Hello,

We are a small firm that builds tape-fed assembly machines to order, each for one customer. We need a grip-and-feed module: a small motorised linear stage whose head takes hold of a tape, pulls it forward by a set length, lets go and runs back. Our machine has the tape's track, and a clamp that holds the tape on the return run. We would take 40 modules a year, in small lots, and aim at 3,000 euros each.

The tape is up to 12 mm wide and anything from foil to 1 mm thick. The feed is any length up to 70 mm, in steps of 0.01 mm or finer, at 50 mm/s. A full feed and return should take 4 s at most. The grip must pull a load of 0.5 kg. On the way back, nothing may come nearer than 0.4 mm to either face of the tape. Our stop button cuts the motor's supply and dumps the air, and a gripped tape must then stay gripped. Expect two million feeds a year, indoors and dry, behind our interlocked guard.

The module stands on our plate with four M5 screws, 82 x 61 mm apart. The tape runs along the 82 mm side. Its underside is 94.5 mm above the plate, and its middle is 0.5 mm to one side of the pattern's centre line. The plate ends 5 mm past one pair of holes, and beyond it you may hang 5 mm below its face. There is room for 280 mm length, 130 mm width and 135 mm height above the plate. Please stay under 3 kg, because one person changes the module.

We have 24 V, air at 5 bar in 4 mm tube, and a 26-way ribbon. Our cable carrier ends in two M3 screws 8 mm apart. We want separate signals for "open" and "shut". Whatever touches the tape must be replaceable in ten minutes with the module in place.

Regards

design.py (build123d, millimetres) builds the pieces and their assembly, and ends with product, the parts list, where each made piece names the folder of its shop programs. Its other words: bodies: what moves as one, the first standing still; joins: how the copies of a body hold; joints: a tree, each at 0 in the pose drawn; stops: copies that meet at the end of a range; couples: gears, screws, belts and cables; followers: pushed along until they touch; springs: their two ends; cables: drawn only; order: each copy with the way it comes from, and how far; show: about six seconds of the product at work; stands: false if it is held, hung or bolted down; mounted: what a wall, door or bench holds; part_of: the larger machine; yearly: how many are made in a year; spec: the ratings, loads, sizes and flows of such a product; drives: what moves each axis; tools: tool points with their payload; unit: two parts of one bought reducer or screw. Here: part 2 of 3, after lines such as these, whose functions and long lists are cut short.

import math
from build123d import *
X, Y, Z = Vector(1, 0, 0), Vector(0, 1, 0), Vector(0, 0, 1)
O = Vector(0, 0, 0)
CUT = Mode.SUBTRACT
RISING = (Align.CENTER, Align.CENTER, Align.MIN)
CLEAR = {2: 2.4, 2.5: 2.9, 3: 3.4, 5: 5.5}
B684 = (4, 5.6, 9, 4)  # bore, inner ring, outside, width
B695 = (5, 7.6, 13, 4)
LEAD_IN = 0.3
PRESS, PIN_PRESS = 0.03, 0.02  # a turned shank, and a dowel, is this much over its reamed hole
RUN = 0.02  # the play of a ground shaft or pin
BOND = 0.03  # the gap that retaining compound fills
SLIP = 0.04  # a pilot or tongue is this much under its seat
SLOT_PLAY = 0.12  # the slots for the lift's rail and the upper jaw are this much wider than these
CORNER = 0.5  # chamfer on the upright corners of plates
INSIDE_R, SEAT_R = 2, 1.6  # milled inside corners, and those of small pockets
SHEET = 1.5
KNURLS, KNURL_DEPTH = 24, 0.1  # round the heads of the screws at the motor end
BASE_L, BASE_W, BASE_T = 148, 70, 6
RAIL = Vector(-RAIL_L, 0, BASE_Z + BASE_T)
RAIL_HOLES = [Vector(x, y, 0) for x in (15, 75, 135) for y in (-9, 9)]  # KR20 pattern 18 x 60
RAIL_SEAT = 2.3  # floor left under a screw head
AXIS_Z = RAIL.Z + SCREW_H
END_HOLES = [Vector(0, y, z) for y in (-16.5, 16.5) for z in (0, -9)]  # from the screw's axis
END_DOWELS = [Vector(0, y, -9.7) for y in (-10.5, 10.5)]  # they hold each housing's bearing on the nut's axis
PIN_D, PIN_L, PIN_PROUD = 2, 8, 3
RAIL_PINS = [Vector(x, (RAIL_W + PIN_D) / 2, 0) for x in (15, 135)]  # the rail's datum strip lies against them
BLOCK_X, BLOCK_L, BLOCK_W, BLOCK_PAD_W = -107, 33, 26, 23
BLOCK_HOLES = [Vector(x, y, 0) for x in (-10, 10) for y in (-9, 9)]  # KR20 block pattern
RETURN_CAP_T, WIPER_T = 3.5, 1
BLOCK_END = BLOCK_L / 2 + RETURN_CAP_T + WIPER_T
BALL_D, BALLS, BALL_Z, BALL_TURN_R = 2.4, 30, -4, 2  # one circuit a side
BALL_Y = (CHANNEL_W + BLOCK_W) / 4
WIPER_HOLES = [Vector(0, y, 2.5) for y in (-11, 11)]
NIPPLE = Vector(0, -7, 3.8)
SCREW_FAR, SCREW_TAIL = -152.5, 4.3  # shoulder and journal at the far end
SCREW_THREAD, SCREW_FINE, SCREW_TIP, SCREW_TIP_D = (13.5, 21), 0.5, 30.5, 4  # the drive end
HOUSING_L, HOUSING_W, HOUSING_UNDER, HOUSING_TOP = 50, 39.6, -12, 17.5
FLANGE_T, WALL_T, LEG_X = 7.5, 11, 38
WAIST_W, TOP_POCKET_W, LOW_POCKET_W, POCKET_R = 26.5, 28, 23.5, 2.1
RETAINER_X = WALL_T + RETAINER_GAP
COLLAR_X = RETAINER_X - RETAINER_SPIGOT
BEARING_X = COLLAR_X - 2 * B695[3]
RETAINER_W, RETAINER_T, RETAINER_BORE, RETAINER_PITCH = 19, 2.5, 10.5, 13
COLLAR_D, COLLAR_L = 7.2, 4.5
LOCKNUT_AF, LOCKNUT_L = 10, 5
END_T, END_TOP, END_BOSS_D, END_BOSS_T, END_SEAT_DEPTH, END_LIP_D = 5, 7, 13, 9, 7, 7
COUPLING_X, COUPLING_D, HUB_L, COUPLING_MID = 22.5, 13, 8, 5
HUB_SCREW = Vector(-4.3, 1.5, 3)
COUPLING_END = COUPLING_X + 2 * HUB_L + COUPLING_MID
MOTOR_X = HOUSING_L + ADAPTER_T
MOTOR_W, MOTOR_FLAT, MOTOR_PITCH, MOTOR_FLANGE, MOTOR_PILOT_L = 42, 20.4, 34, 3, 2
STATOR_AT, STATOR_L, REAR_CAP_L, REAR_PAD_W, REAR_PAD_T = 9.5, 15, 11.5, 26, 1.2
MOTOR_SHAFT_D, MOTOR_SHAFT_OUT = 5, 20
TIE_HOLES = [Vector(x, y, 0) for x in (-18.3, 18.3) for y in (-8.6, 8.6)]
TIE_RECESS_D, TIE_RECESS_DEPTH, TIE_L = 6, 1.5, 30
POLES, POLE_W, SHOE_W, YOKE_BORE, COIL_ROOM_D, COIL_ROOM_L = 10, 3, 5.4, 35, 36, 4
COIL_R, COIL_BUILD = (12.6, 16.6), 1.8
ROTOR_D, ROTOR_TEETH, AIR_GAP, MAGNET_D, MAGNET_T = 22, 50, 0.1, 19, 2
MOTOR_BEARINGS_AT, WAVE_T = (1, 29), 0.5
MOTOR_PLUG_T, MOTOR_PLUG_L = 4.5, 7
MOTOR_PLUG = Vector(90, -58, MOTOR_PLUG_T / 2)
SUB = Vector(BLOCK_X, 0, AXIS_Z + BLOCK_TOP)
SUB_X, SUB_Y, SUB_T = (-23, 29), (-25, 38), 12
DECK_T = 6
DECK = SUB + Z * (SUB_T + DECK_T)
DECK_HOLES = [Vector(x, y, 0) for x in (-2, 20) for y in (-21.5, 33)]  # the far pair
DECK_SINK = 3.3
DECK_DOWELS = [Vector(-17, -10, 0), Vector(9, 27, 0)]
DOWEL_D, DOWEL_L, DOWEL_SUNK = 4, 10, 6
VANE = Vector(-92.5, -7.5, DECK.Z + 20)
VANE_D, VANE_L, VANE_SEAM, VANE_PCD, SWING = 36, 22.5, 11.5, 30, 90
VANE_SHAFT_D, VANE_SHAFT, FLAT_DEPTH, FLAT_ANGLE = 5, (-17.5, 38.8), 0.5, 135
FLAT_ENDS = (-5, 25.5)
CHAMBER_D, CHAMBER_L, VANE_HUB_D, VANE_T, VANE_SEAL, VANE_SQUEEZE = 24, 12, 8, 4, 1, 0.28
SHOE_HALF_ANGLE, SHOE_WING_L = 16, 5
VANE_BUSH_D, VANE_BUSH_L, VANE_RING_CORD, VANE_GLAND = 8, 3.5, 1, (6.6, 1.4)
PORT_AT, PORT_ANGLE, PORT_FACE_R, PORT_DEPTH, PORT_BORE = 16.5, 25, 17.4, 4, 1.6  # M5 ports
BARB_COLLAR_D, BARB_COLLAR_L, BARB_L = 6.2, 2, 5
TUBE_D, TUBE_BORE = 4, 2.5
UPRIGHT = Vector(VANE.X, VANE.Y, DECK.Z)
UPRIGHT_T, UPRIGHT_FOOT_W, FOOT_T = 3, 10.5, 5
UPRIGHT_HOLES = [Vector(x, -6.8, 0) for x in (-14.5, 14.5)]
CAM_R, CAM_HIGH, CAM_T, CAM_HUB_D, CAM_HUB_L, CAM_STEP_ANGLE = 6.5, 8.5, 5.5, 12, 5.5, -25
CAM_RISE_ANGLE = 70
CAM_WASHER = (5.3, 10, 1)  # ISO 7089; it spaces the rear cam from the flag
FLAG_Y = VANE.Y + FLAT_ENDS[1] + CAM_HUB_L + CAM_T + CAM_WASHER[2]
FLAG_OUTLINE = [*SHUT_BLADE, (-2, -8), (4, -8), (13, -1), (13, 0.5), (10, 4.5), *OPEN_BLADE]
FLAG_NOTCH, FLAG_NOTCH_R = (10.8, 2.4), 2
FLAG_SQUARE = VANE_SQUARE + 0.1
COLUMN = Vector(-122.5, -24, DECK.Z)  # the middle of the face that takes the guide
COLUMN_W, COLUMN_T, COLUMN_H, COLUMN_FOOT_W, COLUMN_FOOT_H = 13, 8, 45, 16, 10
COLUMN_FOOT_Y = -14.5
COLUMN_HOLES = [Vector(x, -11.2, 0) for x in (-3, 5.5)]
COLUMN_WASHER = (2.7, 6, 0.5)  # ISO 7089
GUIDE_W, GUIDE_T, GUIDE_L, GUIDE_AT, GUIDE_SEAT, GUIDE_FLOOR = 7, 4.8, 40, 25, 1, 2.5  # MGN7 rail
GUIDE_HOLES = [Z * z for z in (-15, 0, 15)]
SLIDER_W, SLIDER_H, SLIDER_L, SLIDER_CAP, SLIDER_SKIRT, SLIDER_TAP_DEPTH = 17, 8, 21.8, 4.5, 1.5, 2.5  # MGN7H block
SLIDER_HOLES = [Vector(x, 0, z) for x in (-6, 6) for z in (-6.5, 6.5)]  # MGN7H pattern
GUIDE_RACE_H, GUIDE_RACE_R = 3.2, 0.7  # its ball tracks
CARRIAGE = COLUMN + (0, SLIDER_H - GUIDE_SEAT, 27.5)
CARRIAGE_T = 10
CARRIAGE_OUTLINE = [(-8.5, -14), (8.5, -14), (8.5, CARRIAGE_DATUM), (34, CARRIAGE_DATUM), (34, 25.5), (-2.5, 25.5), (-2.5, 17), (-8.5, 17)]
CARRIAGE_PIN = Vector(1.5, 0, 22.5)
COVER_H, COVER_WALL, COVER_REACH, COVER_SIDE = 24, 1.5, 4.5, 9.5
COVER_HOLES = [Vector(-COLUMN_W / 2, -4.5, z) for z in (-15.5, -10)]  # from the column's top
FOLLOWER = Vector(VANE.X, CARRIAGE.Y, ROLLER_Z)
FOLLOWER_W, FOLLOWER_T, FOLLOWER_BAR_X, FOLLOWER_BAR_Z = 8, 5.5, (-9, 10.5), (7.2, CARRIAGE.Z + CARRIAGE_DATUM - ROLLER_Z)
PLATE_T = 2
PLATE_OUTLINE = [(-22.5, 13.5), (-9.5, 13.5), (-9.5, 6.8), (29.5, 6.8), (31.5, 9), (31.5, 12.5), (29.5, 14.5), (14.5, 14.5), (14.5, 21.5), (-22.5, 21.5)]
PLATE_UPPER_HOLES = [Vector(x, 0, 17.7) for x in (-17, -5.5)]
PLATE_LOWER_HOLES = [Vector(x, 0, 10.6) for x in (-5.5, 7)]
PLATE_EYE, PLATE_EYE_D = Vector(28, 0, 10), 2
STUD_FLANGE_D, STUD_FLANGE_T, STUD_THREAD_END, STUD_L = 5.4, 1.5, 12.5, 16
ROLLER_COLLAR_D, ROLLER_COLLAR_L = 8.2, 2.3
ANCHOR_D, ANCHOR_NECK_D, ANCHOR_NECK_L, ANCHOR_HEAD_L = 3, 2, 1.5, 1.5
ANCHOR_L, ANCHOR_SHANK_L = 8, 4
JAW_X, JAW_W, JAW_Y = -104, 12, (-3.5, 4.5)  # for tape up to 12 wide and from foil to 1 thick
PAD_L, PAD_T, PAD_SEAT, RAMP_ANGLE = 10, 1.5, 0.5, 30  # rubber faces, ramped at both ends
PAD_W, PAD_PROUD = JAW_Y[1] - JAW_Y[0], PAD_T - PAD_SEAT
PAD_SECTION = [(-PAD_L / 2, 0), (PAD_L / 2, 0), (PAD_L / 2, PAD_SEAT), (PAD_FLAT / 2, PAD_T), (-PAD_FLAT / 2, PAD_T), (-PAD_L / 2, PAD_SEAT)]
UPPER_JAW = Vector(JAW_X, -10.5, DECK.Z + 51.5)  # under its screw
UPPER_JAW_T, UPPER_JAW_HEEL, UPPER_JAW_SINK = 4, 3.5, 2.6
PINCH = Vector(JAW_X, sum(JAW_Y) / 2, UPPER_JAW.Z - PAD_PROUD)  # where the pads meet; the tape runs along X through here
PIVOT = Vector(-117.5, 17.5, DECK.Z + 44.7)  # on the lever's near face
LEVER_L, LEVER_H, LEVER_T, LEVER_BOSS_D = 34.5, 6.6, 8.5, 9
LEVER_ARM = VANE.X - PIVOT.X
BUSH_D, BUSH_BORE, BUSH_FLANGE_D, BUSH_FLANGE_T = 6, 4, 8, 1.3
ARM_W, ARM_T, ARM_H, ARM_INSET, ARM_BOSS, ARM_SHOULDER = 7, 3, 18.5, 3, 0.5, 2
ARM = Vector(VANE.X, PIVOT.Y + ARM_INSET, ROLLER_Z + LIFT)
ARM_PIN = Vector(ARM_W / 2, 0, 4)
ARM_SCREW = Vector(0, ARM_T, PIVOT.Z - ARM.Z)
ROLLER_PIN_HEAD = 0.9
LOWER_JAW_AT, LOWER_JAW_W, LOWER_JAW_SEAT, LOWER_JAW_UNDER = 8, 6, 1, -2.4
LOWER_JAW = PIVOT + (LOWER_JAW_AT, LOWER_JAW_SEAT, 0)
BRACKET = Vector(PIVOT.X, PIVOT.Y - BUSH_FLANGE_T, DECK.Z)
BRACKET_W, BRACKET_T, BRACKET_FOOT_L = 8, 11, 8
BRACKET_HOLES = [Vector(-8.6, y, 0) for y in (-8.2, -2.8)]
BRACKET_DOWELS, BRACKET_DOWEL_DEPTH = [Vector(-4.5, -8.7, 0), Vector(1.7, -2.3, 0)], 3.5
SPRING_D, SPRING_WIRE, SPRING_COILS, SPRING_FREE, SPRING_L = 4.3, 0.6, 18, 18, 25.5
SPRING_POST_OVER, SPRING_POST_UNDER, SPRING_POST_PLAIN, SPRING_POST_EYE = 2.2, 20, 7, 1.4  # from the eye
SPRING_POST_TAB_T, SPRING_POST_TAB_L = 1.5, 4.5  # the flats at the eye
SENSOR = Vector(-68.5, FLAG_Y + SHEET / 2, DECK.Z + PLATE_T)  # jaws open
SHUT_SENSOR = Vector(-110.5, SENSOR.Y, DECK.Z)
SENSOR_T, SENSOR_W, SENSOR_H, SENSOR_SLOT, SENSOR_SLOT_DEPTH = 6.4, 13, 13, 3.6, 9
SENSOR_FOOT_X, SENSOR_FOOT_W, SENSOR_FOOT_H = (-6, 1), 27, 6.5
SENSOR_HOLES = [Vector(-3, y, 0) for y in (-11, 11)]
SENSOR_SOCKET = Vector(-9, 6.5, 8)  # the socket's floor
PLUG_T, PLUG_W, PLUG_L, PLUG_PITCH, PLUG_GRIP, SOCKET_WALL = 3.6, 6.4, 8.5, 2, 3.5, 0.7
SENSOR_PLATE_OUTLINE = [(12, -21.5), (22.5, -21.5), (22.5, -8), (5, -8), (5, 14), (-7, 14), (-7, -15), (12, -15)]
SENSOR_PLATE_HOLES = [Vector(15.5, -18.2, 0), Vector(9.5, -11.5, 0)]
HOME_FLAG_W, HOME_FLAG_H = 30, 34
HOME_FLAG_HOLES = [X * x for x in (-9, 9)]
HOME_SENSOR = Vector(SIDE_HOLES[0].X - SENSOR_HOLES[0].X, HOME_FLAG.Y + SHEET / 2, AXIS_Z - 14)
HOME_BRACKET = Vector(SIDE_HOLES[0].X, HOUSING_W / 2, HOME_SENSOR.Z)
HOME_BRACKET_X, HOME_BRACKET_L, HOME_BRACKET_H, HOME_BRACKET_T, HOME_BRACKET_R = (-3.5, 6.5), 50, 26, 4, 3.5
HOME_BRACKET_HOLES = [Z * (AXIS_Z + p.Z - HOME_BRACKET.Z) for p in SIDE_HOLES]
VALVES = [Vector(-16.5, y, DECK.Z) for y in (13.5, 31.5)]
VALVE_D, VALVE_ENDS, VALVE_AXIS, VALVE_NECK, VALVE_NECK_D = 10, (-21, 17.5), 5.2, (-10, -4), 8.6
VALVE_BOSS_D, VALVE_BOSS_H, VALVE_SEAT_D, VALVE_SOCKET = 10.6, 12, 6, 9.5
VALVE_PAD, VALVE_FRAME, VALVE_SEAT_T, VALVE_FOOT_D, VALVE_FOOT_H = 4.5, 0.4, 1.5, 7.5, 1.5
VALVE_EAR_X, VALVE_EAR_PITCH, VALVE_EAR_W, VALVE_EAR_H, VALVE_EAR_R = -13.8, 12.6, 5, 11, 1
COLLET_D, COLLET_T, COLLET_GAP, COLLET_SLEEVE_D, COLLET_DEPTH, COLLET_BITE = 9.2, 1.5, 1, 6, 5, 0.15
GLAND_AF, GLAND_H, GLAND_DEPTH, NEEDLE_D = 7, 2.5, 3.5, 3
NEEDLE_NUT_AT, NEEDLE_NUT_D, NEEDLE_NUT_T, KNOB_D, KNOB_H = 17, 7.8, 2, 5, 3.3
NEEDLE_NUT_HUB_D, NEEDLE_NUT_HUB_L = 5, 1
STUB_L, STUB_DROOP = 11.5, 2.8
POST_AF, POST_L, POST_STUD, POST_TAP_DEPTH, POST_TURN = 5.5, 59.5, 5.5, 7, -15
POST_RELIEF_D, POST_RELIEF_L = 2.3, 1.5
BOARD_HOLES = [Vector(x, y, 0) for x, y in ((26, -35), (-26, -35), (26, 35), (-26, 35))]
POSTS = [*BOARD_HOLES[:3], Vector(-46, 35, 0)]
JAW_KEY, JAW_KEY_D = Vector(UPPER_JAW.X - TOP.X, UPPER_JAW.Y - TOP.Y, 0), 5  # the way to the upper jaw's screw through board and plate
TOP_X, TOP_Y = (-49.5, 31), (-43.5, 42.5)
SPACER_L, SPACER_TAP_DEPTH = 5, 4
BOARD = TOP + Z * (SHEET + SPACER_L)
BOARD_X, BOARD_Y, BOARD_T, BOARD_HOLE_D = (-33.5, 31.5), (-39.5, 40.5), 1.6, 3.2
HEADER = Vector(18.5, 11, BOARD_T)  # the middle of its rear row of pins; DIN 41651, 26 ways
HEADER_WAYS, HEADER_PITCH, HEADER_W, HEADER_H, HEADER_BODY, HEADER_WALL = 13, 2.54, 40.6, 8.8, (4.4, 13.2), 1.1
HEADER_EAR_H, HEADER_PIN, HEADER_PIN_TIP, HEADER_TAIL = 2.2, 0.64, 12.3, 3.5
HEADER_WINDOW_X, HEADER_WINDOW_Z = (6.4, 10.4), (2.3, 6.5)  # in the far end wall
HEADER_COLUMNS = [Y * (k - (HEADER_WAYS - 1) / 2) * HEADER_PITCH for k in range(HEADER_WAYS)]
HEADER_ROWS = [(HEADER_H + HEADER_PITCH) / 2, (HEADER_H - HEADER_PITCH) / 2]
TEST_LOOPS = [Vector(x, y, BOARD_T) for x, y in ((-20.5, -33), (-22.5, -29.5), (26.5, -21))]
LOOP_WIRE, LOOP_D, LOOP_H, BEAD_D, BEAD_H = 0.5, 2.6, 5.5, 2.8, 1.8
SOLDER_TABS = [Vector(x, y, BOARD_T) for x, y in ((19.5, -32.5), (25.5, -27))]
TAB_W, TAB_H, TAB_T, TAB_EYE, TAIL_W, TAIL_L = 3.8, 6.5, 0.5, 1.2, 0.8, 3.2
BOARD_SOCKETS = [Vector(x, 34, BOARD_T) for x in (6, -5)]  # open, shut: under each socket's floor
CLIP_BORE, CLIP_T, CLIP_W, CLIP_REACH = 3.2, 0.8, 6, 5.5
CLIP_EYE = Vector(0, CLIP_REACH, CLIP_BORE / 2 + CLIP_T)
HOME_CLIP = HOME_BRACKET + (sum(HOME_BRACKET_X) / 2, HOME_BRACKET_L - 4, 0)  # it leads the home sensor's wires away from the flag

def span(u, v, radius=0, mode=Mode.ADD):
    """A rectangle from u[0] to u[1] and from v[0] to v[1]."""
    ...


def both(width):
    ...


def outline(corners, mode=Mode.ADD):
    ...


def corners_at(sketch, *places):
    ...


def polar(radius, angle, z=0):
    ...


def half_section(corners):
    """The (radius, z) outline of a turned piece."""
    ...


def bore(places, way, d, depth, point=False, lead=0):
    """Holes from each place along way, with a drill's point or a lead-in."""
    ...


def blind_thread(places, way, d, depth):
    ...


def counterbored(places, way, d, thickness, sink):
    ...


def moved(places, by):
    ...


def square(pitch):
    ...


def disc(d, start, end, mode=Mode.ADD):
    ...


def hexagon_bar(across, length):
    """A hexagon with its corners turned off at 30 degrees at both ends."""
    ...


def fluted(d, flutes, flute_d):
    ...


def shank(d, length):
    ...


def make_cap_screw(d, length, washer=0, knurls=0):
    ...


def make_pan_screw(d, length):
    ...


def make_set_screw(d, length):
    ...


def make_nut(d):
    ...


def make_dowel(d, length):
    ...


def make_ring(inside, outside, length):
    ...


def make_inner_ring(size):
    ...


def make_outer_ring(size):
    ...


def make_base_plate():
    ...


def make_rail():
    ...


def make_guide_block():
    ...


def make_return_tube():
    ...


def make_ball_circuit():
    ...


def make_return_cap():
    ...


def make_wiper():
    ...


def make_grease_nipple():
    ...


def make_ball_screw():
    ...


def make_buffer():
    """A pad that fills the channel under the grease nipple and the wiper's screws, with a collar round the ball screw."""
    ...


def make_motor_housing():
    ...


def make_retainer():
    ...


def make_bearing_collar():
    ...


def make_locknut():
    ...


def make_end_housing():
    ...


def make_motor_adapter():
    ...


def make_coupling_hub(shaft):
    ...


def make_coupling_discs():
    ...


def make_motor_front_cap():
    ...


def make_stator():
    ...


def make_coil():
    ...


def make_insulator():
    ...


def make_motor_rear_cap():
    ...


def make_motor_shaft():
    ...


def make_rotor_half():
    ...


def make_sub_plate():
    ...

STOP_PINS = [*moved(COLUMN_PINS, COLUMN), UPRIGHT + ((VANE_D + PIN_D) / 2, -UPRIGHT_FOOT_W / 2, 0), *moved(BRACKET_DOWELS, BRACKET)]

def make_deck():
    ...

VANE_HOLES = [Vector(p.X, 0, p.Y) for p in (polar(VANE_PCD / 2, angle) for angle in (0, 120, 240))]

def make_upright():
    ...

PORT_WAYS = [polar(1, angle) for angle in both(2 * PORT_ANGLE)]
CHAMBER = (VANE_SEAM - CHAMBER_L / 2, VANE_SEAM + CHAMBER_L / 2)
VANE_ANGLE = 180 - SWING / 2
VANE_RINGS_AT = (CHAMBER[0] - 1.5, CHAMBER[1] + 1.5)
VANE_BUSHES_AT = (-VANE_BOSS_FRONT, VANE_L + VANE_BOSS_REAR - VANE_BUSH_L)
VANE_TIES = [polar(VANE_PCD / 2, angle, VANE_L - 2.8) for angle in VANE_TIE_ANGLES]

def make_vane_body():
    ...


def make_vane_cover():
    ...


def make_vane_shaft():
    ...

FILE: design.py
def make_vane_seal():
    """Nitrile moulded round the vane and its hub."""
    with BuildPart() as seal:
        with BuildSketch():
            Circle(VANE_HUB_D / 2 + VANE_SQUEEZE)
            span((0, CHAMBER_D), both(VANE_T))
            Circle(CHAMBER_D / 2 + VANE_SQUEEZE, mode=Mode.INTERSECT)
        extrude(amount=CHAMBER_L)
        with BuildSketch(Plane.XY.offset(VANE_SEAL)):
            Circle(VANE_HUB_D / 2 - VANE_SEAL)
            span((0, CHAMBER_D / 2 - VANE_SEAL), both(VANE_T - 2 * VANE_SEAL))
        extrude(amount=CHAMBER_L - 2 * VANE_SEAL, mode=CUT)
        Hole(VANE_SHAFT_D / 2)
    return seal.part


def make_vane_shoe():
    """The fixed vane between the ports; its two wings are the end stops."""
    with BuildPart() as shoe:
        with BuildSketch():
            Circle(CHAMBER_D / 2)
            outline([(0, 0), *[tuple(polar(CHAMBER_D, angle))[:2] for angle in both(2 * SHOE_HALF_ANGLE)]], Mode.INTERSECT)
        extrude(amount=CHAMBER_L)
        with BuildSketch():
            Circle(CHAMBER_D / 2)
            apex = X * (VANE_T / 2 / math.sin(math.radians(SWING / 2)))
            outline([(apex.X, 0), *[tuple(apex + polar(CHAMBER_D, angle))[:2] for angle in both(2 * VANE_ANGLE)]], CUT)
        extrude(amount=SHOE_WING_L)
        Hole(VANE_HUB_D / 2)
    return shoe.part


def make_shaft_seal():
    with BuildPart() as ring:
        Torus((VANE_SHAFT_D + VANE_GLAND[0]) / 4, VANE_RING_CORD / 2)
    return ring.part


def make_barb_fitting():
    r, collar, tip = TUBE_BORE / 2, BARB_COLLAR_D / 2, BARB_COLLAR_L + BARB_L
    with BuildPart() as fitting:
        revolve(half_section([*shank(5, PORT_DEPTH - 0.6), (collar, 0), (collar, BARB_COLLAR_L - LEAD_IN), (collar - LEAD_IN, BARB_COLLAR_L),
                              (r, BARB_COLLAR_L), (r, tip - 2), (r + 0.15, tip - 2), (r - 0.15, tip), (0, tip)]), Axis.Z)
        Hole(PORT_BORE / 2)
    return fitting.part


# ======== Cams and lift
def make_cam():
    """A tangent cam: base circle, straight flank, nose, and a dwell that ends in a step."""
    with BuildPart() as cam:
        with BuildSketch(Plane.XY.offset(CAM_HUB_L)):
            relief = CAM_R + INSIDE_R
            step = math.degrees(math.acos((relief**2 + CAM_HIGH**2 - INSIDE_R**2) / (2 * relief * CAM_HIGH)))
            foot, crest = polar(CAM_R, CAM_STEP_ANGLE), polar(CAM_HIGH, CAM_STEP_ANGLE - step)
            nose = polar((CAM_HIGH - CAM_R) / (1 - math.cos(math.radians(CAM_RISE_ANGLE))), 90 + CAM_RISE_ANGLE)
            with BuildLine():
                ThreePointArc(foot, (CAM_R, 0), (0, CAM_R))
                Line((0, CAM_R), (nose.X, CAM_R))
                rise = CenterArc(nose, CAM_HIGH - nose.length, 90, CAM_RISE_ANGLE)
                ThreePointArc(rise @ 1, (0, -CAM_HIGH), crest)
                RadiusArc(crest, foot, INSIDE_R)
            make_face()
        extrude(amount=CAM_T, dir=Z)
        disc(CAM_HUB_D, 0, CAM_HUB_L)
        bore([O], Z, VANE_SHAFT_D, CAM_HUB_L + CAM_T, lead=LEAD_IN)
        bore([Z * CAM_HUB_L / 2], polar(1, FLAT_ANGLE), 3, CAM_HUB_D)
    return cam.part


def make_shaft_flag(hole=FLAG_SQUARE):
    with BuildPart() as flag:
        with BuildSketch() as blank:
            outline(FLAG_OUTLINE)
            fillet(blank.vertices(), CORNER)
            with Locations(FLAG_NOTCH):
                Circle(FLAG_NOTCH_R, mode=CUT)
        extrude(amount=SHEET)
        with BuildSketch(Plane.XY.rotated((0, 0, FLAT_ANGLE))):  # the hole for the shaft's square
            Rectangle(hole, hole)
        extrude(amount=SHEET, mode=CUT)
    return flag.part


def make_column():
    with BuildPart() as column:
        with BuildSketch():
            span(both(COLUMN_W), (-COLUMN_T, 0))
            span(both(GUIDE_W + SLOT_PLAY), (-GUIDE_SEAT, 0), mode=CUT)
        extrude(amount=COLUMN_H)
        chamfer(column.edges().group_by(Axis.Z)[-1].sort_by(Axis.X)[0], COVER_WALL)  # clears the cover's milled corner
        with BuildSketch():
            span((-COLUMN_W / 2, COLUMN_FOOT_W - COLUMN_W / 2), (COLUMN_FOOT_Y, -COLUMN_T))
        extrude(amount=COLUMN_FOOT_H)
        bore(COLUMN_HOLES, Z, CLEAR[2.5], COLUMN_FOOT_H)
        blind_thread(moved(GUIDE_HOLES, (0, -GUIDE_SEAT, GUIDE_AT)), -Y, 2, 4.2)
        blind_thread(moved(COVER_HOLES, Z * COLUMN_H), X, 2, 4.2)
    return column.part


def make_column_cover():
    with BuildPart() as cover:
        with BuildSketch(Plane.XZ.offset(COLUMN_T + COVER_WALL)) as face:
            span((-COLUMN_W / 2 - COVER_WALL, COVER_SIDE + COVER_WALL), (COVER_WALL - COVER_H, COVER_WALL))
            chamfer(face.vertices().group_by(Axis.Y)[-1], CORNER)
        extrude(amount=-(COLUMN_T + COVER_WALL + COVER_REACH))
        with BuildSketch(Plane.XZ.offset(COLUMN_T)):
            span((-COLUMN_W / 2, COVER_SIDE), (-COLUMN_H, 0), SEAT_R)
        extrude(amount=-COLUMN_T, mode=CUT)
        with BuildSketch(Plane.XZ):  # the guide's block passes the far wall
            span((-COLUMN_W, COVER_SIDE), (-COLUMN_H, 0), SEAT_R)
        extrude(amount=-COVER_REACH, mode=CUT)
        bore(COVER_HOLES, -X, CLEAR[2], COVER_WALL)
    return cover.part


def guide_section(play=0):
    with BuildSketch() as section:
        span(both(GUIDE_W + 6 * play), (0, GUIDE_T + 3 * play))
        with Locations(*[(x, GUIDE_RACE_H) for x in both(GUIDE_W)]):
            Circle(GUIDE_RACE_R - play, mode=CUT)
    return section.sketch


def make_lift_rail():
    with BuildPart() as rail:
        extrude(guide_section(), GUIDE_L / 2, both=True)
        counterbored(moved(GUIDE_HOLES, Y * GUIDE_T), -Y, 2, GUIDE_T, GUIDE_T - GUIDE_FLOOR)
    return rail.part


def make_lift_block():
    with BuildPart() as block:
        with BuildSketch():
            span(both(SLIDER_W), (SLIDER_SKIRT, SLIDER_H))
            add(guide_section(0.03), mode=CUT)
        extrude(amount=SLIDER_L / 2, both=True)
        bore(moved(SLIDER_HOLES, Y * SLIDER_H), -Y, 2, SLIDER_TAP_DEPTH)
    return block.part


def make_lift_block_cap():
    with BuildPart() as cap:
        with BuildSketch():
            span(both(SLIDER_W - 0.6), (SLIDER_SKIRT, SLIDER_H - 0.3))
            add(guide_section(0.05), mode=CUT)
        extrude(amount=SLIDER_CAP / 2, both=True)
    return cap.part


def make_lift_carriage():
    seat = UPPER_JAW - CARRIAGE
    with BuildPart() as carriage:
        with BuildSketch(Plane.XZ) as face:
            outline(CARRIAGE_OUTLINE)
            fillet(corners_at(face, CARRIAGE_OUTLINE[2], CARRIAGE_OUTLINE[6]), INSIDE_R)
            with Locations((seat.X, seat.Z)):
                span(both(JAW_W + SLOT_PLAY), (0, UPPER_JAW_T), mode=CUT)
        extrude(amount=-CARRIAGE_T)
        bore(SLIDER_HOLES, Y, CLEAR[2], CARRIAGE_T)
        bore(moved(PLATE_UPPER_HOLES, FOLLOWER - CARRIAGE), Y, 3, CARRIAGE_T)
        bore([CARRIAGE_PIN], Y, PIN_D, CARRIAGE_T, lead=LEAD_IN)
        bore([seat], -Z, 2.5, 6)
    return carriage.part


def make_lift_plate():
    with BuildPart() as plate:
        with BuildSketch() as blank:
            outline(PLATE_OUTLINE)
            fillet(blank.vertices(), CORNER)
            with Locations(*[(p.X, p.Z) for p in PLATE_UPPER_HOLES + PLATE_LOWER_HOLES]):
                Circle(CLEAR[3] / 2, mode=CUT)
            with Locations((PLATE_EYE.X, PLATE_EYE.Z)):
                Circle(PLATE_EYE_D / 2, mode=CUT)
        extrude(amount=PLATE_T)
    return plate.part


def make_follower_block():
    with BuildPart() as block:
        with BuildSketch(Plane.XZ) as face:
            span(FOLLOWER_BAR_X, FOLLOWER_BAR_Z)
            span(both(FOLLOWER_W), (0, FOLLOWER_BAR_Z[0]))
            Circle(FOLLOWER_W / 2)
            fillet(corners_at(face, *[(x, FOLLOWER_BAR_Z[0]) for x in both(FOLLOWER_W)]), INSIDE_R)
        extrude(amount=-FOLLOWER_T)
        bore([O], Y, B684[0], FOLLOWER_T, lead=LEAD_IN)
        bore(PLATE_LOWER_HOLES, Y, 3, FOLLOWER_T)
    return block.part


def anchor_end(end):
    """The necked end that takes a spring's loop."""
    r, neck, head = ANCHOR_D / 2, ANCHOR_NECK_D / 2, end - ANCHOR_HEAD_L
    return [(r, head - ANCHOR_NECK_L), (neck, head - ANCHOR_NECK_L), (neck, head), (r, head), (r, end - LEAD_IN), (r - LEAD_IN, end), (0, end)]


def plain_shank(d, length):
    r = d / 2
    return [(0, -length), (r - LEAD_IN, -length), (r, LEAD_IN - length), (r, 0)]


def make_roller_stud():
    seat, flange = B684[0] / 2, STUD_FLANGE_D / 2
    with BuildPart() as stud:
        revolve(half_section([*plain_shank(B684[0] + PRESS, FOLLOWER_T), (flange, 0), (flange, STUD_FLANGE_T), (seat, STUD_FLANGE_T),
                              (seat, STUD_THREAD_END - 0.5), (ANCHOR_D / 2, STUD_THREAD_END), *anchor_end(STUD_L)]), Axis.Z)
    return stud.part


def make_roller_collar():
    with BuildPart() as collar:
        disc(ROLLER_COLLAR_D, 0, ROLLER_COLLAR_L - 0.3)
        disc(B684[1], 0, ROLLER_COLLAR_L)  # the nose bears on the inner ring only
        Hole(B684[0] / 2 + 0.05)
    return collar.part


def make_anchor_pin():
    with BuildPart() as pin:
        revolve(half_section([*plain_shank(PIN_D - BOND, ANCHOR_SHANK_L), (ANCHOR_D / 2, 0), *anchor_end(ANCHOR_L)]), Axis.Z)
    return pin.part


def make_upper_jaw():
    near, far = (y - UPPER_JAW.Y for y in JAW_Y)
    with BuildPart() as jaw:
        with BuildSketch(Plane.YZ) as side:
            span((-UPPER_JAW_HEEL, far), (0, UPPER_JAW_T))
            chamfer(corners_at(side, (far, UPPER_JAW_T)), 1.5)
        extrude(amount=JAW_W / 2, both=True)
        with BuildSketch():  # the pad's seat
            span(both(PAD_L), (near - SEAT_R, far + 2 * SEAT_R), SEAT_R)
        extrude(amount=PAD_SEAT, mode=CUT)
        counterbored([Z * UPPER_JAW_T], -Z, 2.5, UPPER_JAW_T, UPPER_JAW_SINK)
    return jaw.part


def make_jaw_pad():
    with BuildPart() as pad:
        with BuildSketch(Plane.XZ):
            outline(PAD_SECTION)
        extrude(amount=PAD_W / 2, both=True)
    return pad.part


# ======== Lever
def make_pivot_bracket():
    high, heel = PIVOT.Z - BRACKET.Z, -BRACKET_W / 2
    with BuildPart() as bracket:
        with BuildSketch(Plane.XZ) as face:
            span(both(BRACKET_W), (0, high))
            span((heel - BRACKET_FOOT_L, 0), (0, FOOT_T))
            with Locations((0, high)):
                Circle(BRACKET_W / 2)
            fillet(corners_at(face, (heel, FOOT_T)), POCKET_R)
        extrude(amount=BRACKET_T)
        blind_thread([Z * high], -Y, 3, 7.5)
        bore(BRACKET_HOLES, Z, CLEAR[2.5], FOOT_T)
        bore(BRACKET_DOWELS, Z, PIN_D + RUN, BRACKET_DOWEL_DEPTH, lead=LEAD_IN)
        bore(BRACKET_DOWELS, Z, PIN_D - 0.2, BRACKET_DOWEL_DEPTH + 0.8, point=True)
    return bracket.part


def make_lever():
    with BuildPart() as lever:
        with BuildSketch(Plane.XZ) as face:
            span((0, LEVER_L), both(LEVER_H))
            Circle(LEVER_BOSS_D / 2)
            fillet(corners_at(face, *[(LEVER_H / 2, z) for z in both(LEVER_H)]), 2 * INSIDE_R)
        extrude(amount=-LEVER_T)
        with BuildSketch(), Locations((LEVER_ARM, 0)):  # the follower arm's groove, open to the rear
            span(both(ARM_W + SLIP), (ARM_INSET, LEVER_T))
        extrude(amount=LEVER_H, both=True, mode=CUT)
        with BuildSketch(Plane.XZ), Locations((LOWER_JAW_AT, 0)):  # the lower jaw stands on this seat's floor
            span(both(LOWER_JAW_W + SLIP), (LOWER_JAW_UNDER, LEVER_H), SEAT_R)
        extrude(amount=-LOWER_JAW_SEAT, mode=CUT)
        bore([O], Y, BUSH_D, LEVER_T, lead=LEAD_IN)
        bore([X * LOWER_JAW_AT], Y, CLEAR[2.5], LEVER_T)
        bore([X * LEVER_ARM], Y, 2.5, ARM_INSET)
    return lever.part


def make_pivot_bush():
    with BuildPart() as bush:
        disc(BUSH_D + PRESS, 0, LEVER_T)
        chamfer(bush.edges().sort_by(Axis.Z)[-1], LEAD_IN)
        disc(BUSH_FLANGE_D, -BUSH_FLANGE_T, 0)
        bore([Z * LEVER_T], -Z, BUSH_BORE + RUN, LEVER_T + BUSH_FLANGE_T, lead=LEAD_IN)  # it closes to size when pressed in
    return bush.part


def make_follower_arm():
    with BuildPart() as arm:
        with BuildSketch(Plane.XZ.offset(ARM_SHOULDER)):
            span(both(ARM_W), (0, ARM_H))
            Circle(ARM_W / 2)
        extrude(amount=-ARM_SHOULDER - ARM_T)
        with BuildSketch(Plane.XZ):  # the shoulder that is left bears under the lever
            span(both(ARM_W), (ARM_SCREW.Z - LEVER_H / 2, ARM_H))
        extrude(amount=ARM_SHOULDER, mode=CUT)
        with BuildSketch(Plane.XZ):
            Circle(B684[1] / 2)  # the boss bears on the inner ring only
        extrude(amount=-ARM_T - ARM_BOSS)
        bore([Y * (ARM_T + ARM_BOSS)], -Y, B684[0] - PRESS, ARM_SHOULDER + ARM_T + ARM_BOSS, lead=LEAD_IN)
        bore([ARM_SCREW], -Y, CLEAR[2.5], ARM_T)
        bore([ARM_PIN], -X, PIN_D, ARM_W, lead=LEAD_IN)
    return arm.part


def make_roller_pin():
    head = STUD_FLANGE_D / 2
    with BuildPart() as pin:
        revolve(half_section([*plain_shank(B684[0], B684[3] + ARM_BOSS + ARM_T), (head, 0), (head, ROLLER_PIN_HEAD), (0, ROLLER_PIN_HEAD)]), Axis.Z)
    return pin.part


def make_lower_jaw():
    pad, heel = PINCH - LOWER_JAW, -LOWER_JAW_W / 2
    top, toe = pad.Z - PAD_PROUD, pad.X + JAW_W / 2
    ramp = (top - LEVER_H / 2) / math.tan(math.radians(RAMP_ANGLE))
    tip = Plane.XZ.offset(LOWER_JAW.Y - JAW_Y[0])
    with BuildPart() as jaw:
        with BuildSketch(tip) as shank_section:
            span(both(LOWER_JAW_W), (LOWER_JAW_UNDER, LEVER_H / 2))
            fillet(shank_section.vertices().group_by(Axis.Y)[0], SEAT_R + 0.1)
        extrude(amount=tip.origin.Y)
        with BuildSketch(tip) as nose:  # its ramp leads a tape's end up to the pad
            outline([(heel, LOWER_JAW_UNDER), (toe, LOWER_JAW_UNDER), (toe, top), (heel + ramp, top), (heel, LEVER_H / 2)])
            fillet(nose.vertices().group_by(Axis.Y)[0], SEAT_R + 0.1)
            with Locations((pad.X, top)):
                Rectangle(PAD_L, 2 * PAD_SEAT, mode=CUT)
        extrude(amount=-PAD_W)
        chamfer(jaw.edges().group_by(Axis.Y)[-1], LEAD_IN)
        blind_thread([O], -Y, 2.5, 6)
    return jaw.part


def make_spring():
    return make_ring(SPRING_D - 2 * SPRING_WIRE, SPRING_D, SPRING_L)


def make_spring_post():
    with BuildPart() as post:
        disc(3, -SPRING_POST_UNDER, SPRING_POST_OVER)
        chamfer(post.edges().filter_by(GeomType.CIRCLE), 0.4)
        with BuildSketch(Plane.XY.offset(SPRING_POST_OVER)):
            Rectangle(4, 4)
            Rectangle(SPRING_POST_TAB_T, 4, mode=CUT)
        extrude(amount=-SPRING_POST_TAB_L, mode=CUT)
        bore([X * -1.5], X, SPRING_POST_EYE, 3)
    return post.part


# ======== Sensors
def plug_section(play=0):
    with BuildSketch() as section:
        Rectangle(PLUG_T + play, PLUG_W + play)
        with Locations((-PLUG_T / 2, 0)):
            Rectangle(0.8 + play, 1.5 + play)  # the key
    return section.sketch


def socket(plane):
    """A keyed three-way socket whose floor lies in the plane."""
    with Locations(plane.offset(-SOCKET_WALL)):
        Box(PLUG_T + 2 * SOCKET_WALL, PLUG_W + 2 * SOCKET_WALL, PLUG_GRIP + SOCKET_WALL, align=RISING)
    extrude(plane * plug_section(-SLIP), PLUG_GRIP, dir=plane.z_dir, mode=CUT)


def make_plug():
    with BuildPart() as plug:
        extrude(plug_section(), PLUG_L)
        with Locations((0, 0, PLUG_L - 1)):
            Box(PLUG_T, PLUG_W + 1, 1, align=RISING)
    return plug.part


def make_photo_sensor():
    with BuildPart() as sensor:
        Box(SENSOR_T, SENSOR_W, SENSOR_H, align=RISING)
        with BuildSketch():
            span(SENSOR_FOOT_X, both(SENSOR_FOOT_W), 1)
        extrude(amount=SENSOR_FOOT_H)
        with Locations((SENSOR_SOCKET.X + 0.5, SENSOR_SOCKET.Y)):
            Box(PLUG_T + 2 * SOCKET_WALL + 1, PLUG_W, SENSOR_FOOT_H, align=RISING)
        with Locations((SENSOR_SOCKET.X, SENSOR_SOCKET.Y)):
            Box(PLUG_T + 2 * SOCKET_WALL, PLUG_W + 2 * SOCKET_WALL, SENSOR_SOCKET.Z, align=RISING)
        socket(Plane(origin=SENSOR_SOCKET))
        with Locations((0, 0, SENSOR_H - SENSOR_SLOT_DEPTH)):
            Box(2 * SENSOR_T, SENSOR_SLOT, SENSOR_H, align=RISING, mode=CUT)
        bore(SENSOR_HOLES, Z, 2.2, SENSOR_FOOT_H)
    return sensor.part


def make_sensor_plate():
    with BuildPart() as plate:
        with BuildSketch() as blank:
            outline(SENSOR_PLATE_OUTLINE)
            fillet(blank.vertices(), 1)
        extrude(amount=PLATE_T)
        bore(SENSOR_PLATE_HOLES, Z, CLEAR[2], PLATE_T)
        bore(SENSOR_HOLES, Z, 2, PLATE_T)
    return plate.part


def make_home_flag():
    with BuildPart() as flag:
        with BuildSketch():
            span(both(HOME_FLAG_W), (DECK_T / 2 - HOME_FLAG_H, DECK_T / 2), 1)
        extrude(amount=SHEET)
        bore(HOME_FLAG_HOLES, Z, CLEAR[3], SHEET)
    return flag.part


def make_home_bracket():
    with BuildPart() as bracket:
        with BuildSketch(Plane.YZ.offset(HOME_BRACKET_X[0])) as section:
            span((0, HOME_BRACKET_L), (-HOME_BRACKET_T, 0))
            span((0, HOME_BRACKET_T), (0, HOME_BRACKET_H))
            fillet(corners_at(section, (HOME_BRACKET_T, 0)), HOME_BRACKET_R)
            chamfer(section.vertices().group_by(Axis.X)[-1] + section.vertices().group_by(Axis.Y)[-1], CORNER)
        extrude(amount=HOME_BRACKET_X[1] - HOME_BRACKET_X[0])
        bore(HOME_BRACKET_HOLES, Y, CLEAR[2.5], HOME_BRACKET_T)
        bore(moved(SENSOR_HOLES, HOME_SENSOR - HOME_BRACKET), -Z, 2, HOME_BRACKET_T)
        bore([HOME_CLIP - HOME_BRACKET], -Z, 2.5, HOME_BRACKET_T)
    return bracket.part


def make_wire_clip():
    with BuildPart() as clip:
        with BuildSketch(Plane.YZ):
            span((-CLIP_W / 2, CLIP_REACH), (0, 2 * CLIP_T))
            with Locations((CLIP_EYE.Y, CLIP_EYE.Z)):
                Circle(CLIP_BORE / 2 + CLIP_T)
                Circle(CLIP_BORE / 2, mode=CUT)
        extrude(amount=CLIP_W / 2, both=True)
        bore([O], Z, CLEAR[2.5], 2 * CLIP_T)
    return clip.part


def make_motor_plug():
    with BuildPart() as plug:
        with BuildSketch():
            Rectangle(6 * PLUG_PITCH, MOTOR_PLUG_T)
            with Locations((PLUG_PITCH, MOTOR_PLUG_T / 2)):
                Rectangle(1.5, 1.2)  # the key
        extrude(amount=MOTOR_PLUG_L)
        bore([(k * PLUG_PITCH, 0, MOTOR_PLUG_L) for k in range(-2, 3)], -Z, 1, 4)
    return plug.part


# ======== Air
VALVE_AXIS_PLANE = Plane(origin=Z * VALVE_AXIS, z_dir=X)
VALVE_MOUTH = COLLET_GAP + COLLET_T


def make_controller_body():
    with BuildPart() as body:
        with Locations(VALVE_AXIS_PLANE):
            disc(VALVE_D, VALVE_ENDS[0], VALVE_NECK[0])
            disc(VALVE_NECK_D, VALVE_NECK[0], 0)
            disc(VALVE_D, 0, VALVE_ENDS[1])
        r = VALVE_BOSS_D / 2
        revolve(half_section([(0, 0), (VALVE_FOOT_D / 2, 0), (r, VALVE_FOOT_H), (r, VALVE_BOSS_H), (0, VALVE_BOSS_H)]), Axis.Z)
        # A framed flat on each side
        with Locations(Z * VALVE_AXIS):
            Box(VALVE_PAD, VALVE_BOSS_D + 0.6, VALVE_PAD)
        with Locations(*[(0, y, VALVE_AXIS) for y in both(VALVE_BOSS_D + 0.6)]):
            Box(VALVE_PAD - 2 * VALVE_FRAME, VALVE_FRAME, VALVE_PAD - 2 * VALVE_FRAME, mode=CUT)
        with BuildSketch():
            with Locations((VALVE_EAR_X, 0)):
                RectangleRounded(VALVE_EAR_W, VALVE_EAR_PITCH + VALVE_EAR_W, VALVE_EAR_R)
        extrude(amount=VALVE_EAR_H)
        bore([(VALVE_EAR_X, y, 0) for y in both(VALVE_EAR_PITCH)], Z, 2.7, VALVE_EAR_H)
        for end, way in zip(VALVE_ENDS, (X, -X)):
            mouth = Vector(end, 0, VALVE_AXIS)
            bore([mouth], way, COLLET_SLEEVE_D, COLLET_DEPTH)
            bore([mouth], way, TUBE_D, VALVE_SOCKET)
            # The actuator's side leads under the needle's seat, the supply's side over it
            start = mouth + way * (VALVE_SOCKET - 0.5)
            passage = Vector(-1.5 * way.X, 0, VALVE_AXIS - 2.1 * way.X) - start
            bore([start], passage, PORT_BORE, passage.length)
        disc(VALVE_SEAT_D, VALVE_AXIS - VALVE_SEAT_T / 2, VALVE_BOSS_H, CUT)
        disc(VALVE_SEAT_D - 1.5, VALVE_AXIS - 3, VALVE_BOSS_H, CUT)
    return body.part


def make_collet():
    with BuildPart() as collet:
        disc(COLLET_D, COLLET_GAP, VALVE_MOUTH)
        fillet(collet.edges().sort_by(Axis.Z)[-1], CORNER)
        disc(COLLET_SLEEVE_D, -COLLET_DEPTH, COLLET_GAP)
        Hole(TUBE_D / 2 - COLLET_BITE)
        disc(TUBE_D, -COLLET_DEPTH / 2, VALVE_MOUTH, CUT)  # the claws grip at the inner end only
    return collet.part


def make_needle_gland():
    with BuildPart() as gland:
        hexagon_bar(GLAND_AF, GLAND_H)
        disc(VALVE_SEAT_D, -GLAND_DEPTH, 0)
        Hole(NEEDLE_D / 2)
    return gland.part


def make_needle():
    top = NEEDLE_NUT_AT + NEEDLE_NUT_T + KNOB_H - 1
    with BuildPart() as needle:
        revolve(half_section([(0, VALVE_AXIS - 2), (0.3, VALVE_AXIS - 2), (0.8, VALVE_AXIS + 2), (NEEDLE_D / 2, VALVE_AXIS + 3), (NEEDLE_D / 2, top), (0, top)]), Axis.Z)
    return needle.part


def make_needle_nut():
    with BuildPart() as nut:
        extrude(fluted(NEEDLE_NUT_D, 20, 0.5), NEEDLE_NUT_T)
        disc(NEEDLE_NUT_HUB_D, -NEEDLE_NUT_HUB_L, 0)
        Hole(NEEDLE_D / 2)
    return nut.part


def make_needle_knob():
    with BuildPart() as knob:
        disc(KNOB_D, 0, KNOB_H)
        fillet(knob.edges().sort_by(Axis.Z)[-1], 0.6)
        bore([polar(KNOB_D / 2, 15 + 30 * k) for k in range(12)], Z, 0.4, KNOB_H)
        disc(NEEDLE_D, 0, KNOB_H - 1, CUT)
    return knob.part


PORTS = [(VANE + Y * PORT_AT + way * PORT_FACE_R, way) for way in (Vector(w.X, 0, w.Y) for w in PORT_WAYS)]  # lower, upper


def hose(path):
    with BuildSketch(Plane(origin=path @ 0, z_dir=path % 0)) as section:
        Circle(TUBE_D / 2)
        Circle(TUBE_BORE / 2, mode=CUT)
    sweep(section.sketch.faces(), path)


def tube_path(side, guides):
    """Straight off the barb, in one sweep past the guide points, and straight into the controller."""
    port, way = PORTS[side]
    start = port + way * BARB_COLLAR_L
    inlet = VALVES[side] + (VALVE_ENDS[0], 0, VALVE_AXIS) - start
    leave, *between, arrive = guides
    with BuildLine() as path:
        Line(O, way * BARB_L)
        Bezier(way * BARB_L, way * (BARB_L + leave), *[Vector(p) - start for p in between], inlet - X * (VALVE_MOUTH + arrive), inlet - X * VALVE_MOUTH)
        Line(inlet - X * VALVE_MOUTH, inlet + X * VALVE_SOCKET)
    return path.wire()


def make_tube(side, guides):
    with BuildPart() as tube:
        hose(tube_path(side, guides))
    return tube.part


def make_supply_stub():
    held = VALVE_SOCKET + VALVE_MOUTH
    with BuildPart() as tube:
        with BuildLine() as path:
            Line(O, X * held)
            TangentArc(X * held, (held + STUB_L, 0, -STUB_DROOP), tangent=X)
        hose(path.wire())
    return tube.part


# ======== Posts, top plate and board
def make_post():
    with BuildPart() as post:
        hexagon_bar(POST_AF, POST_L)
        disc(3, -POST_STUD, -POST_RELIEF_L)  # M3
        chamfer(post.edges().sort_by(Axis.Z)[0], 0.4)
        disc(POST_RELIEF_D, -POST_RELIEF_L, 0)
        blind_thread([Z * POST_L], -Z, 3, POST_TAP_DEPTH)
    return post.part

def make_top_plate():
    with BuildPart() as plate:
        with BuildSketch():
            span(TOP_X, TOP_Y, 1)
        extrude(amount=SHEET)
        bore([*BOARD_HOLES, POSTS[3]], Z, CLEAR[3], SHEET)
        bore([JAW_KEY], Z, JAW_KEY_D, SHEET)
    return plate.part


def make_spacer():
    with BuildPart() as spacer:
        hexagon_bar(POST_AF, SPACER_L)
        revolve(half_section([*shank(3, POST_STUD), (0, 0)]), Axis.Z)
        bore([Z * SPACER_L], -Z, 3, SPACER_TAP_DEPTH)
    return spacer.part


def make_board():
    with BuildPart() as board:
        with BuildSketch():
            span(BOARD_X, BOARD_Y)
        extrude(amount=BOARD_T)
        bore(BOARD_HOLES, Z, BOARD_HOLE_D, BOARD_T)
        bore([JAW_KEY], Z, JAW_KEY_D, BOARD_T)
        bore([HEADER + column + X * x for column in HEADER_COLUMNS for x in (0, HEADER_PITCH)] + TEST_LOOPS + SOLDER_TABS, -Z, 1, BOARD_T)
    return board.part


def make_test_loop():
    r = (LOOP_D - LOOP_WIRE) / 2
    with BuildPart() as loop:
        with Locations(Plane(origin=Z * (LOOP_H - LOOP_D / 2), z_dir=X)):
            Torus(r, LOOP_WIRE / 2)
        disc(TAIL_W, -TAIL_L, LOOP_H - 2 * r + 0.1)
    return loop.part


def make_solder_tab():
    with BuildPart() as tab:
        with BuildSketch(Plane.YZ):
            span(both(TAB_W), (0, TAB_H), CORNER)
            span(both(TAIL_W), (-TAIL_L, 0))
            with Locations((0, TAB_H - TAB_W / 2), *[(y, TAB_H / 2.5) for y in both(TAB_W)]):
                Circle(TAB_EYE / 2, mode=CUT)
        extrude(amount=TAB_T / 2, both=True)
    return tab.part


def make_header():
    back, front = HEADER_BODY
    with BuildPart() as header:
        with BuildSketch(Plane.YZ.offset(back)):
            span(both(HEADER_W), (0, HEADER_H))
        extrude(amount=front - back)
        chamfer(header.edges().group_by(Axis.X)[-1], LEAD_IN)
        with BuildSketch(Plane.YZ.offset(front)):
            span(both(HEADER_W - 2 * HEADER_WALL), (HEADER_WALL, HEADER_H - HEADER_WALL))
            span(both(4.5), (HEADER_H / 2, HEADER_H))  # the keyway
        extrude(amount=back + 2 - front, mode=CUT)
        with BuildSketch(Plane.XZ.offset(-HEADER_W / 2)):
            span(HEADER_WINDOW_X, HEADER_WINDOW_Z)
        extrude(amount=HEADER_WALL, mode=CUT)
        # The ears that guard the bent tails
        with BuildSketch(Plane.YZ.offset(back)):
            with Locations((0, HEADER_H / 2)), GridLocations(HEADER_W - HEADER_EAR_H, HEADER_H - HEADER_EAR_H, 2, 2):
                Rectangle(HEADER_EAR_H, HEADER_EAR_H)
        extrude(amount=0.5 - back)
        with BuildSketch(Plane.YZ):
            with Locations(*[(column.Y, z) for column in HEADER_COLUMNS for z in HEADER_ROWS]):
                Rectangle(HEADER_PIN, HEADER_PIN)
        extrude(amount=front, mode=CUT)
    return header.part


def make_header_pin(row):
    x, z = row * HEADER_PITCH, HEADER_ROWS[row]
    with BuildPart() as pin:
        with BuildLine(Plane.XZ):
            FilletPolyline((x, -HEADER_TAIL), (x, z), (HEADER_PIN_TIP, z), radius=1)
        with BuildSketch(Plane(origin=(x, 0, -HEADER_TAIL))):
            Rectangle(HEADER_PIN, HEADER_PIN)
        sweep()
    return pin.part


def make_board_socket():
    with BuildPart() as shell:
        socket(Plane(origin=Z * (PLUG_T / 2 + SOCKET_WALL), x_dir=-Z, z_dir=Y))
    return shell.part


# ======== Places
def at(place, way=Z, across=None):
    return Plane(origin=place, z_dir=way, x_dir=across).location if way != Z or across else Location(place)


def on_screw(x, way=X):
    return at((x, 0, AXIS_Z), way, Y)


def on_motor(z=0):
    return on_screw(MOTOR_X + z)


def on_vane(z=0):
    return at(VANE + Y * z, Y, X)


def facing(place):
    return at(place, -Y, X)


AXIS = Z * AXIS_Z
BLOCK = Location(AXIS + X * BLOCK_X)
BLOCK_ENDS = [BLOCK * Rot(0, 0, turn) for turn in (0, 180)]
HUBS = [on_screw(COUPLING_X), at((COUPLING_END, 0, AXIS_Z), -X, Z)]
CAMS = [facing(VANE + Y * FLAT_ENDS[0]), at(VANE + Y * FLAT_ENDS[1], Y, -Z)]
GUIDE = COLUMN - Y * GUIDE_SEAT
SLIDER = CARRIAGE - Y * SLIDER_H
ROLLERS = [facing(FOLLOWER - Y * STUD_FLANGE_T), at(ARM + Y * (ARM_T + ARM_BOSS), Y)]
ROLLER_NUT = FOLLOWER - Y * (STUD_FLANGE_T + B684[3] + ROLLER_COLLAR_L)
SENSORS = [SENSOR, HOME_SENSOR, SHUT_SENSOR]
BOARD_PLUGS = moved(BOARD_SOCKETS, BOARD + Z * (PLUG_T / 2 + SOCKET_WALL))

if __name__ == "__main__":
    from functools import cache

    cap, pan, grub, nut, dowel, ring = map(cache, (make_cap_screw, make_pan_screw, make_set_screw, make_nut, make_dowel, make_ring))
    one = cache(lambda make, *sizes: make(*sizes))
    assembly = Compound(children=[
        at(RAIL - Z * BASE_T) * make_base_plate(),  # Base plate-1
        at(RAIL) * make_rail(),  # Rail-1
        *[at(RAIL + p + Z * RAIL_SEAT) * cap(3, 8) for p in RAIL_HOLES],  # Rail screw
        BLOCK * make_guide_block(),  # Guide block-1
        BLOCK * make_return_tube(),  # Return tube-1
        *[BLOCK * Pos(0, y, BALL_Z) * one(make_ball_circuit) for y in both(2 * (BALL_Y - BALL_TURN_R))],  # Ball circuit
        *[end * Pos(BLOCK_L / 2, 0, 0) * one(make_return_cap) for end in BLOCK_ENDS],  # Return cap
        *[end * Pos(BLOCK_END - WIPER_T, 0, 0) * one(make_wiper) for end in BLOCK_ENDS],  # Wiper
        *[end * at(p + X * BLOCK_END, X) * pan(1.6, 8) for end in BLOCK_ENDS for p in WIPER_HOLES],  # Wiper screw
        BLOCK * at(NIPPLE + X * BLOCK_END, X, Y) * make_grease_nipple(),  # Grease nipple-1
        on_screw(0) * make_ball_screw(),  # Ball screw-1
        at(AXIS) * make_motor_housing(),  # Motor housing-1
        *[at(AXIS + p + X * FLANGE_T, X) * cap(3, 14, 0.7, KNURLS) for p in END_HOLES],  # Housing screw
        *[at(AXIS + p + X * (end - PIN_L / 2), X) * dowel(PIN_D, PIN_L) for end in (0, RAIL.X) for p in END_DOWELS],  # Housing dowel
        *[on_screw(BEARING_X + k * B695[3]) * make_inner_ring(B695) for k in range(2)],  # Thrust bearing inner
        *[on_screw(BEARING_X + k * B695[3]) * make_outer_ring(B695) for k in range(2)],  # Thrust bearing outer
        on_screw(RETAINER_X) * make_retainer(),  # Retainer-1
        *[on_screw(RETAINER_X + RETAINER_T) * Pos(p) * cap(2.5, 8) for p in square(RETAINER_PITCH)],  # Retainer screw
        on_screw(COLLAR_X) * make_bearing_collar(),  # Bearing collar-1
        on_screw(COLLAR_X + COLLAR_L) * make_locknut(),  # Locknut-1
        at(AXIS + (COLLAR_X + COLLAR_L + LOCKNUT_L / 2, 0, B695[0] / 2 + 3)) * grub(2.5, 3),  # Locknut set screw-1
        at(AXIS + X * RAIL.X) * make_end_housing(),  # End housing-1
        *[at(AXIS + p + X * (RAIL.X - END_T), -X) * cap(3, 10) for p in END_HOLES],  # End screw
        on_screw(SCREW_FAR, -X) * make_inner_ring(B684),  # End bearing inner-1
        on_screw(SCREW_FAR, -X) * make_outer_ring(B684),  # End bearing outer-1
        *[place * one(make_buffer) for place in (at(AXIS, -X, -Y), on_screw(RAIL.X))],  # Buffer
        HUBS[0] * make_coupling_hub(SCREW_TIP_D),  # Screw hub-1
        HUBS[1] * make_coupling_hub(MOTOR_SHAFT_D),  # Motor hub-1
        on_screw(COUPLING_X + HUB_L) * make_coupling_discs(),  # Coupling discs-1
        *[hub * at(HUB_SCREW, Y) * cap(1.6, 5) for hub in HUBS],  # Hub screw
        on_screw(HOUSING_L) * make_motor_adapter(),  # Motor adapter-1
        *[at(AXIS + p + X * LEG_X, -X) * cap(3, 16, knurls=KNURLS) for p in END_HOLES],  # Adapter screw
        on_motor() * make_motor_front_cap(),  # Motor front cap-1
        on_motor(STATOR_AT) * make_stator(),  # Stator-1
        *[on_motor(STATOR_AT + STATOR_L / 2) * pole * one(make_coil) for pole in PolarLocations(COIL_R[0], POLES)],  # Winding
        on_motor(STATOR_AT + STATOR_L) * make_insulator(),  # Motor terminal-1
        on_motor(STATOR_AT + STATOR_L) * make_motor_rear_cap(),  # Motor rear cap-1
        *[on_motor(STATOR_AT + STATOR_L + REAR_CAP_L - TIE_RECESS_DEPTH) * Pos(p) * pan(2, TIE_L) for p in TIE_HOLES],  # Tie screw
        on_motor() * make_motor_shaft(),  # Motor shaft-1
        *[on_motor(STATOR_AT + k * (STATOR_L + MAGNET_T) / 2) * Rot(0, 0, k * 180 / ROTOR_TEETH) * one(make_rotor_half) for k in range(2)],  # Rotor half
        on_motor(STATOR_AT + (STATOR_L - MAGNET_T) / 2) * ring(MOTOR_SHAFT_D + 1.5, MAGNET_D, MAGNET_T),  # Rotor magnet-1
        *[on_motor(z) * make_inner_ring(B695) for z in MOTOR_BEARINGS_AT],  # Motor bearing inner
        *[on_motor(z) * make_outer_ring(B695) for z in MOTOR_BEARINGS_AT],  # Motor bearing outer
        on_motor(MOTOR_BEARINGS_AT[1] + B695[3]) * ring(B695[2] - 3, B695[2] - 0.1, WAVE_T),  # Wave washer-1
        *[on_motor(MOTOR_FLANGE) * Pos(p) * cap(3, 8, knurls=KNURLS) for p in square(MOTOR_PITCH)],  # Motor screw
        facing(MOTOR_PLUG) * make_motor_plug(),  # Motor plug-1
        at(SUB) * make_sub_plate(),  # Sub-plate-1
        *[at(SUB + p + Z * SUB_T / 2) * cap(3, 10) for p in BLOCK_HOLES],  # Block screw
        *[at(SUB + p + Z * (SUB_T - DOWEL_SUNK)) * dowel(DOWEL_D, DOWEL_L) for p in DECK_DOWELS],  # Dowel
        at(DECK) * make_deck(),  # Deck-1
        *[at(DECK + p - Z * DECK_SINK) * cap(3, 8) for p in DECK_HOLES],  # Deck screw
        *[at(p + Z * (PIN_PROUD - PIN_L)) * dowel(PIN_D, PIN_L) for p in STOP_PINS + moved(RAIL_PINS, RAIL)],  # Locating pin
        at(UPRIGHT) * make_upright(),  # Upright-1
        *[at(UPRIGHT + p + Z * FOOT_T) * cap(3, 10) for p in UPRIGHT_HOLES],  # Upright screw
        on_vane() * make_vane_body(),  # Vane body-1
        on_vane() * make_vane_cover(),  # Vane cover-1
        on_vane() * make_vane_shaft(),  # Vane shaft-1
        on_vane(CHAMBER[0]) * Rot(0, 0, VANE_ANGLE) * make_vane_seal(),  # Vane seal-1
        on_vane(CHAMBER[0]) * make_vane_shoe(),  # Vane shoe-1
        *[on_vane(z) * ring(VANE_SHAFT_D + RUN, VANE_BUSH_D, VANE_BUSH_L) for z in VANE_BUSHES_AT],  # Vane bush
        *[on_vane(z) * one(make_shaft_seal) for z in VANE_RINGS_AT],  # Shaft seal
        *[on_vane() * Pos(p) * cap(2.5, 12) for p in VANE_TIES],  # Vane tie screw
        *[facing(VANE + p - Y * UPRIGHT_T) * cap(3, 8) for p in VANE_HOLES],  # Actuator screw
        *[at(port, way) * one(make_barb_fitting) for port, way in PORTS],  # Barb fitting
        *[place * one(make_cam) for place in CAMS],  # Cam
        *[place * at(polar(VANE_SHAFT_D / 2 - FLAT_DEPTH + 4, FLAT_ANGLE, CAM_HUB_L / 2), polar(1, FLAT_ANGLE)) * grub(3, 4) for place in CAMS],  # Cam set screw
        facing((VANE.X, FLAG_Y, VANE.Z)) * ring(*CAM_WASHER),  # Cam washer-1
        facing((VANE.X, FLAG_Y + SHEET, VANE.Z)) * make_shaft_flag(),  # Shaft flag-1
        at((VANE.X, FLAG_Y + SHEET, VANE.Z), Y) * ring(2.7, 8, 0.8),  # Flag washer-1
        at((VANE.X, FLAG_Y + SHEET + 0.8, VANE.Z), Y) * cap(2.5, 6),  # Flag screw-1
        at(COLUMN) * make_column(),  # Column-1
        *[at(COLUMN + p + Z * COLUMN_FOOT_H) * ring(*COLUMN_WASHER) for p in COLUMN_HOLES],  # Column washer
        *[at(COLUMN + p + Z * (COLUMN_FOOT_H + COLUMN_WASHER[2])) * cap(2.5, 16) for p in COLUMN_HOLES],  # Column screw
        at(COLUMN + Z * COLUMN_H) * make_column_cover(),  # Column cover-1
        *[at(COLUMN + p + (-COVER_WALL, 0, COLUMN_H), -X) * pan(2, 5) for p in COVER_HOLES],  # Cover screw
        at(GUIDE + Z * GUIDE_AT) * make_lift_rail(),  # Lift rail-1
        *[at(GUIDE + p + (0, GUIDE_FLOOR, GUIDE_AT), Y) * cap(2, 6) for p in GUIDE_HOLES],  # Lift rail screw
        at(SLIDER) * make_lift_block(),  # Lift block-1
        *[at(SLIDER + Z * z) * one(make_lift_block_cap) for z in both(SLIDER_L + SLIDER_CAP)],  # Lift block cap
        at(CARRIAGE) * make_lift_carriage(),  # Lift carriage-1
        *[at(CARRIAGE + p + Y * CARRIAGE_T, Y) * cap(2, 12) for p in SLIDER_HOLES],  # Carriage screw
        facing(FOLLOWER) * make_lift_plate(),  # Lift plate-1
        *[facing(FOLLOWER + p - Y * PLATE_T) * cap(3, 6) for p in PLATE_UPPER_HOLES + PLATE_LOWER_HOLES],  # Plate screw
        at(FOLLOWER) * make_follower_block(),  # Follower block-1
        facing(FOLLOWER) * make_roller_stud(),  # Roller stud-1
        *[place * make_inner_ring(B684) for place in ROLLERS],  # Roller inner
        *[place * make_outer_ring(B684) for place in ROLLERS],  # Roller
        at(ROLLER_NUT, Y) * make_roller_collar(),  # Roller collar-1
        facing(ROLLER_NUT) * nut(4),  # Roller nut-1
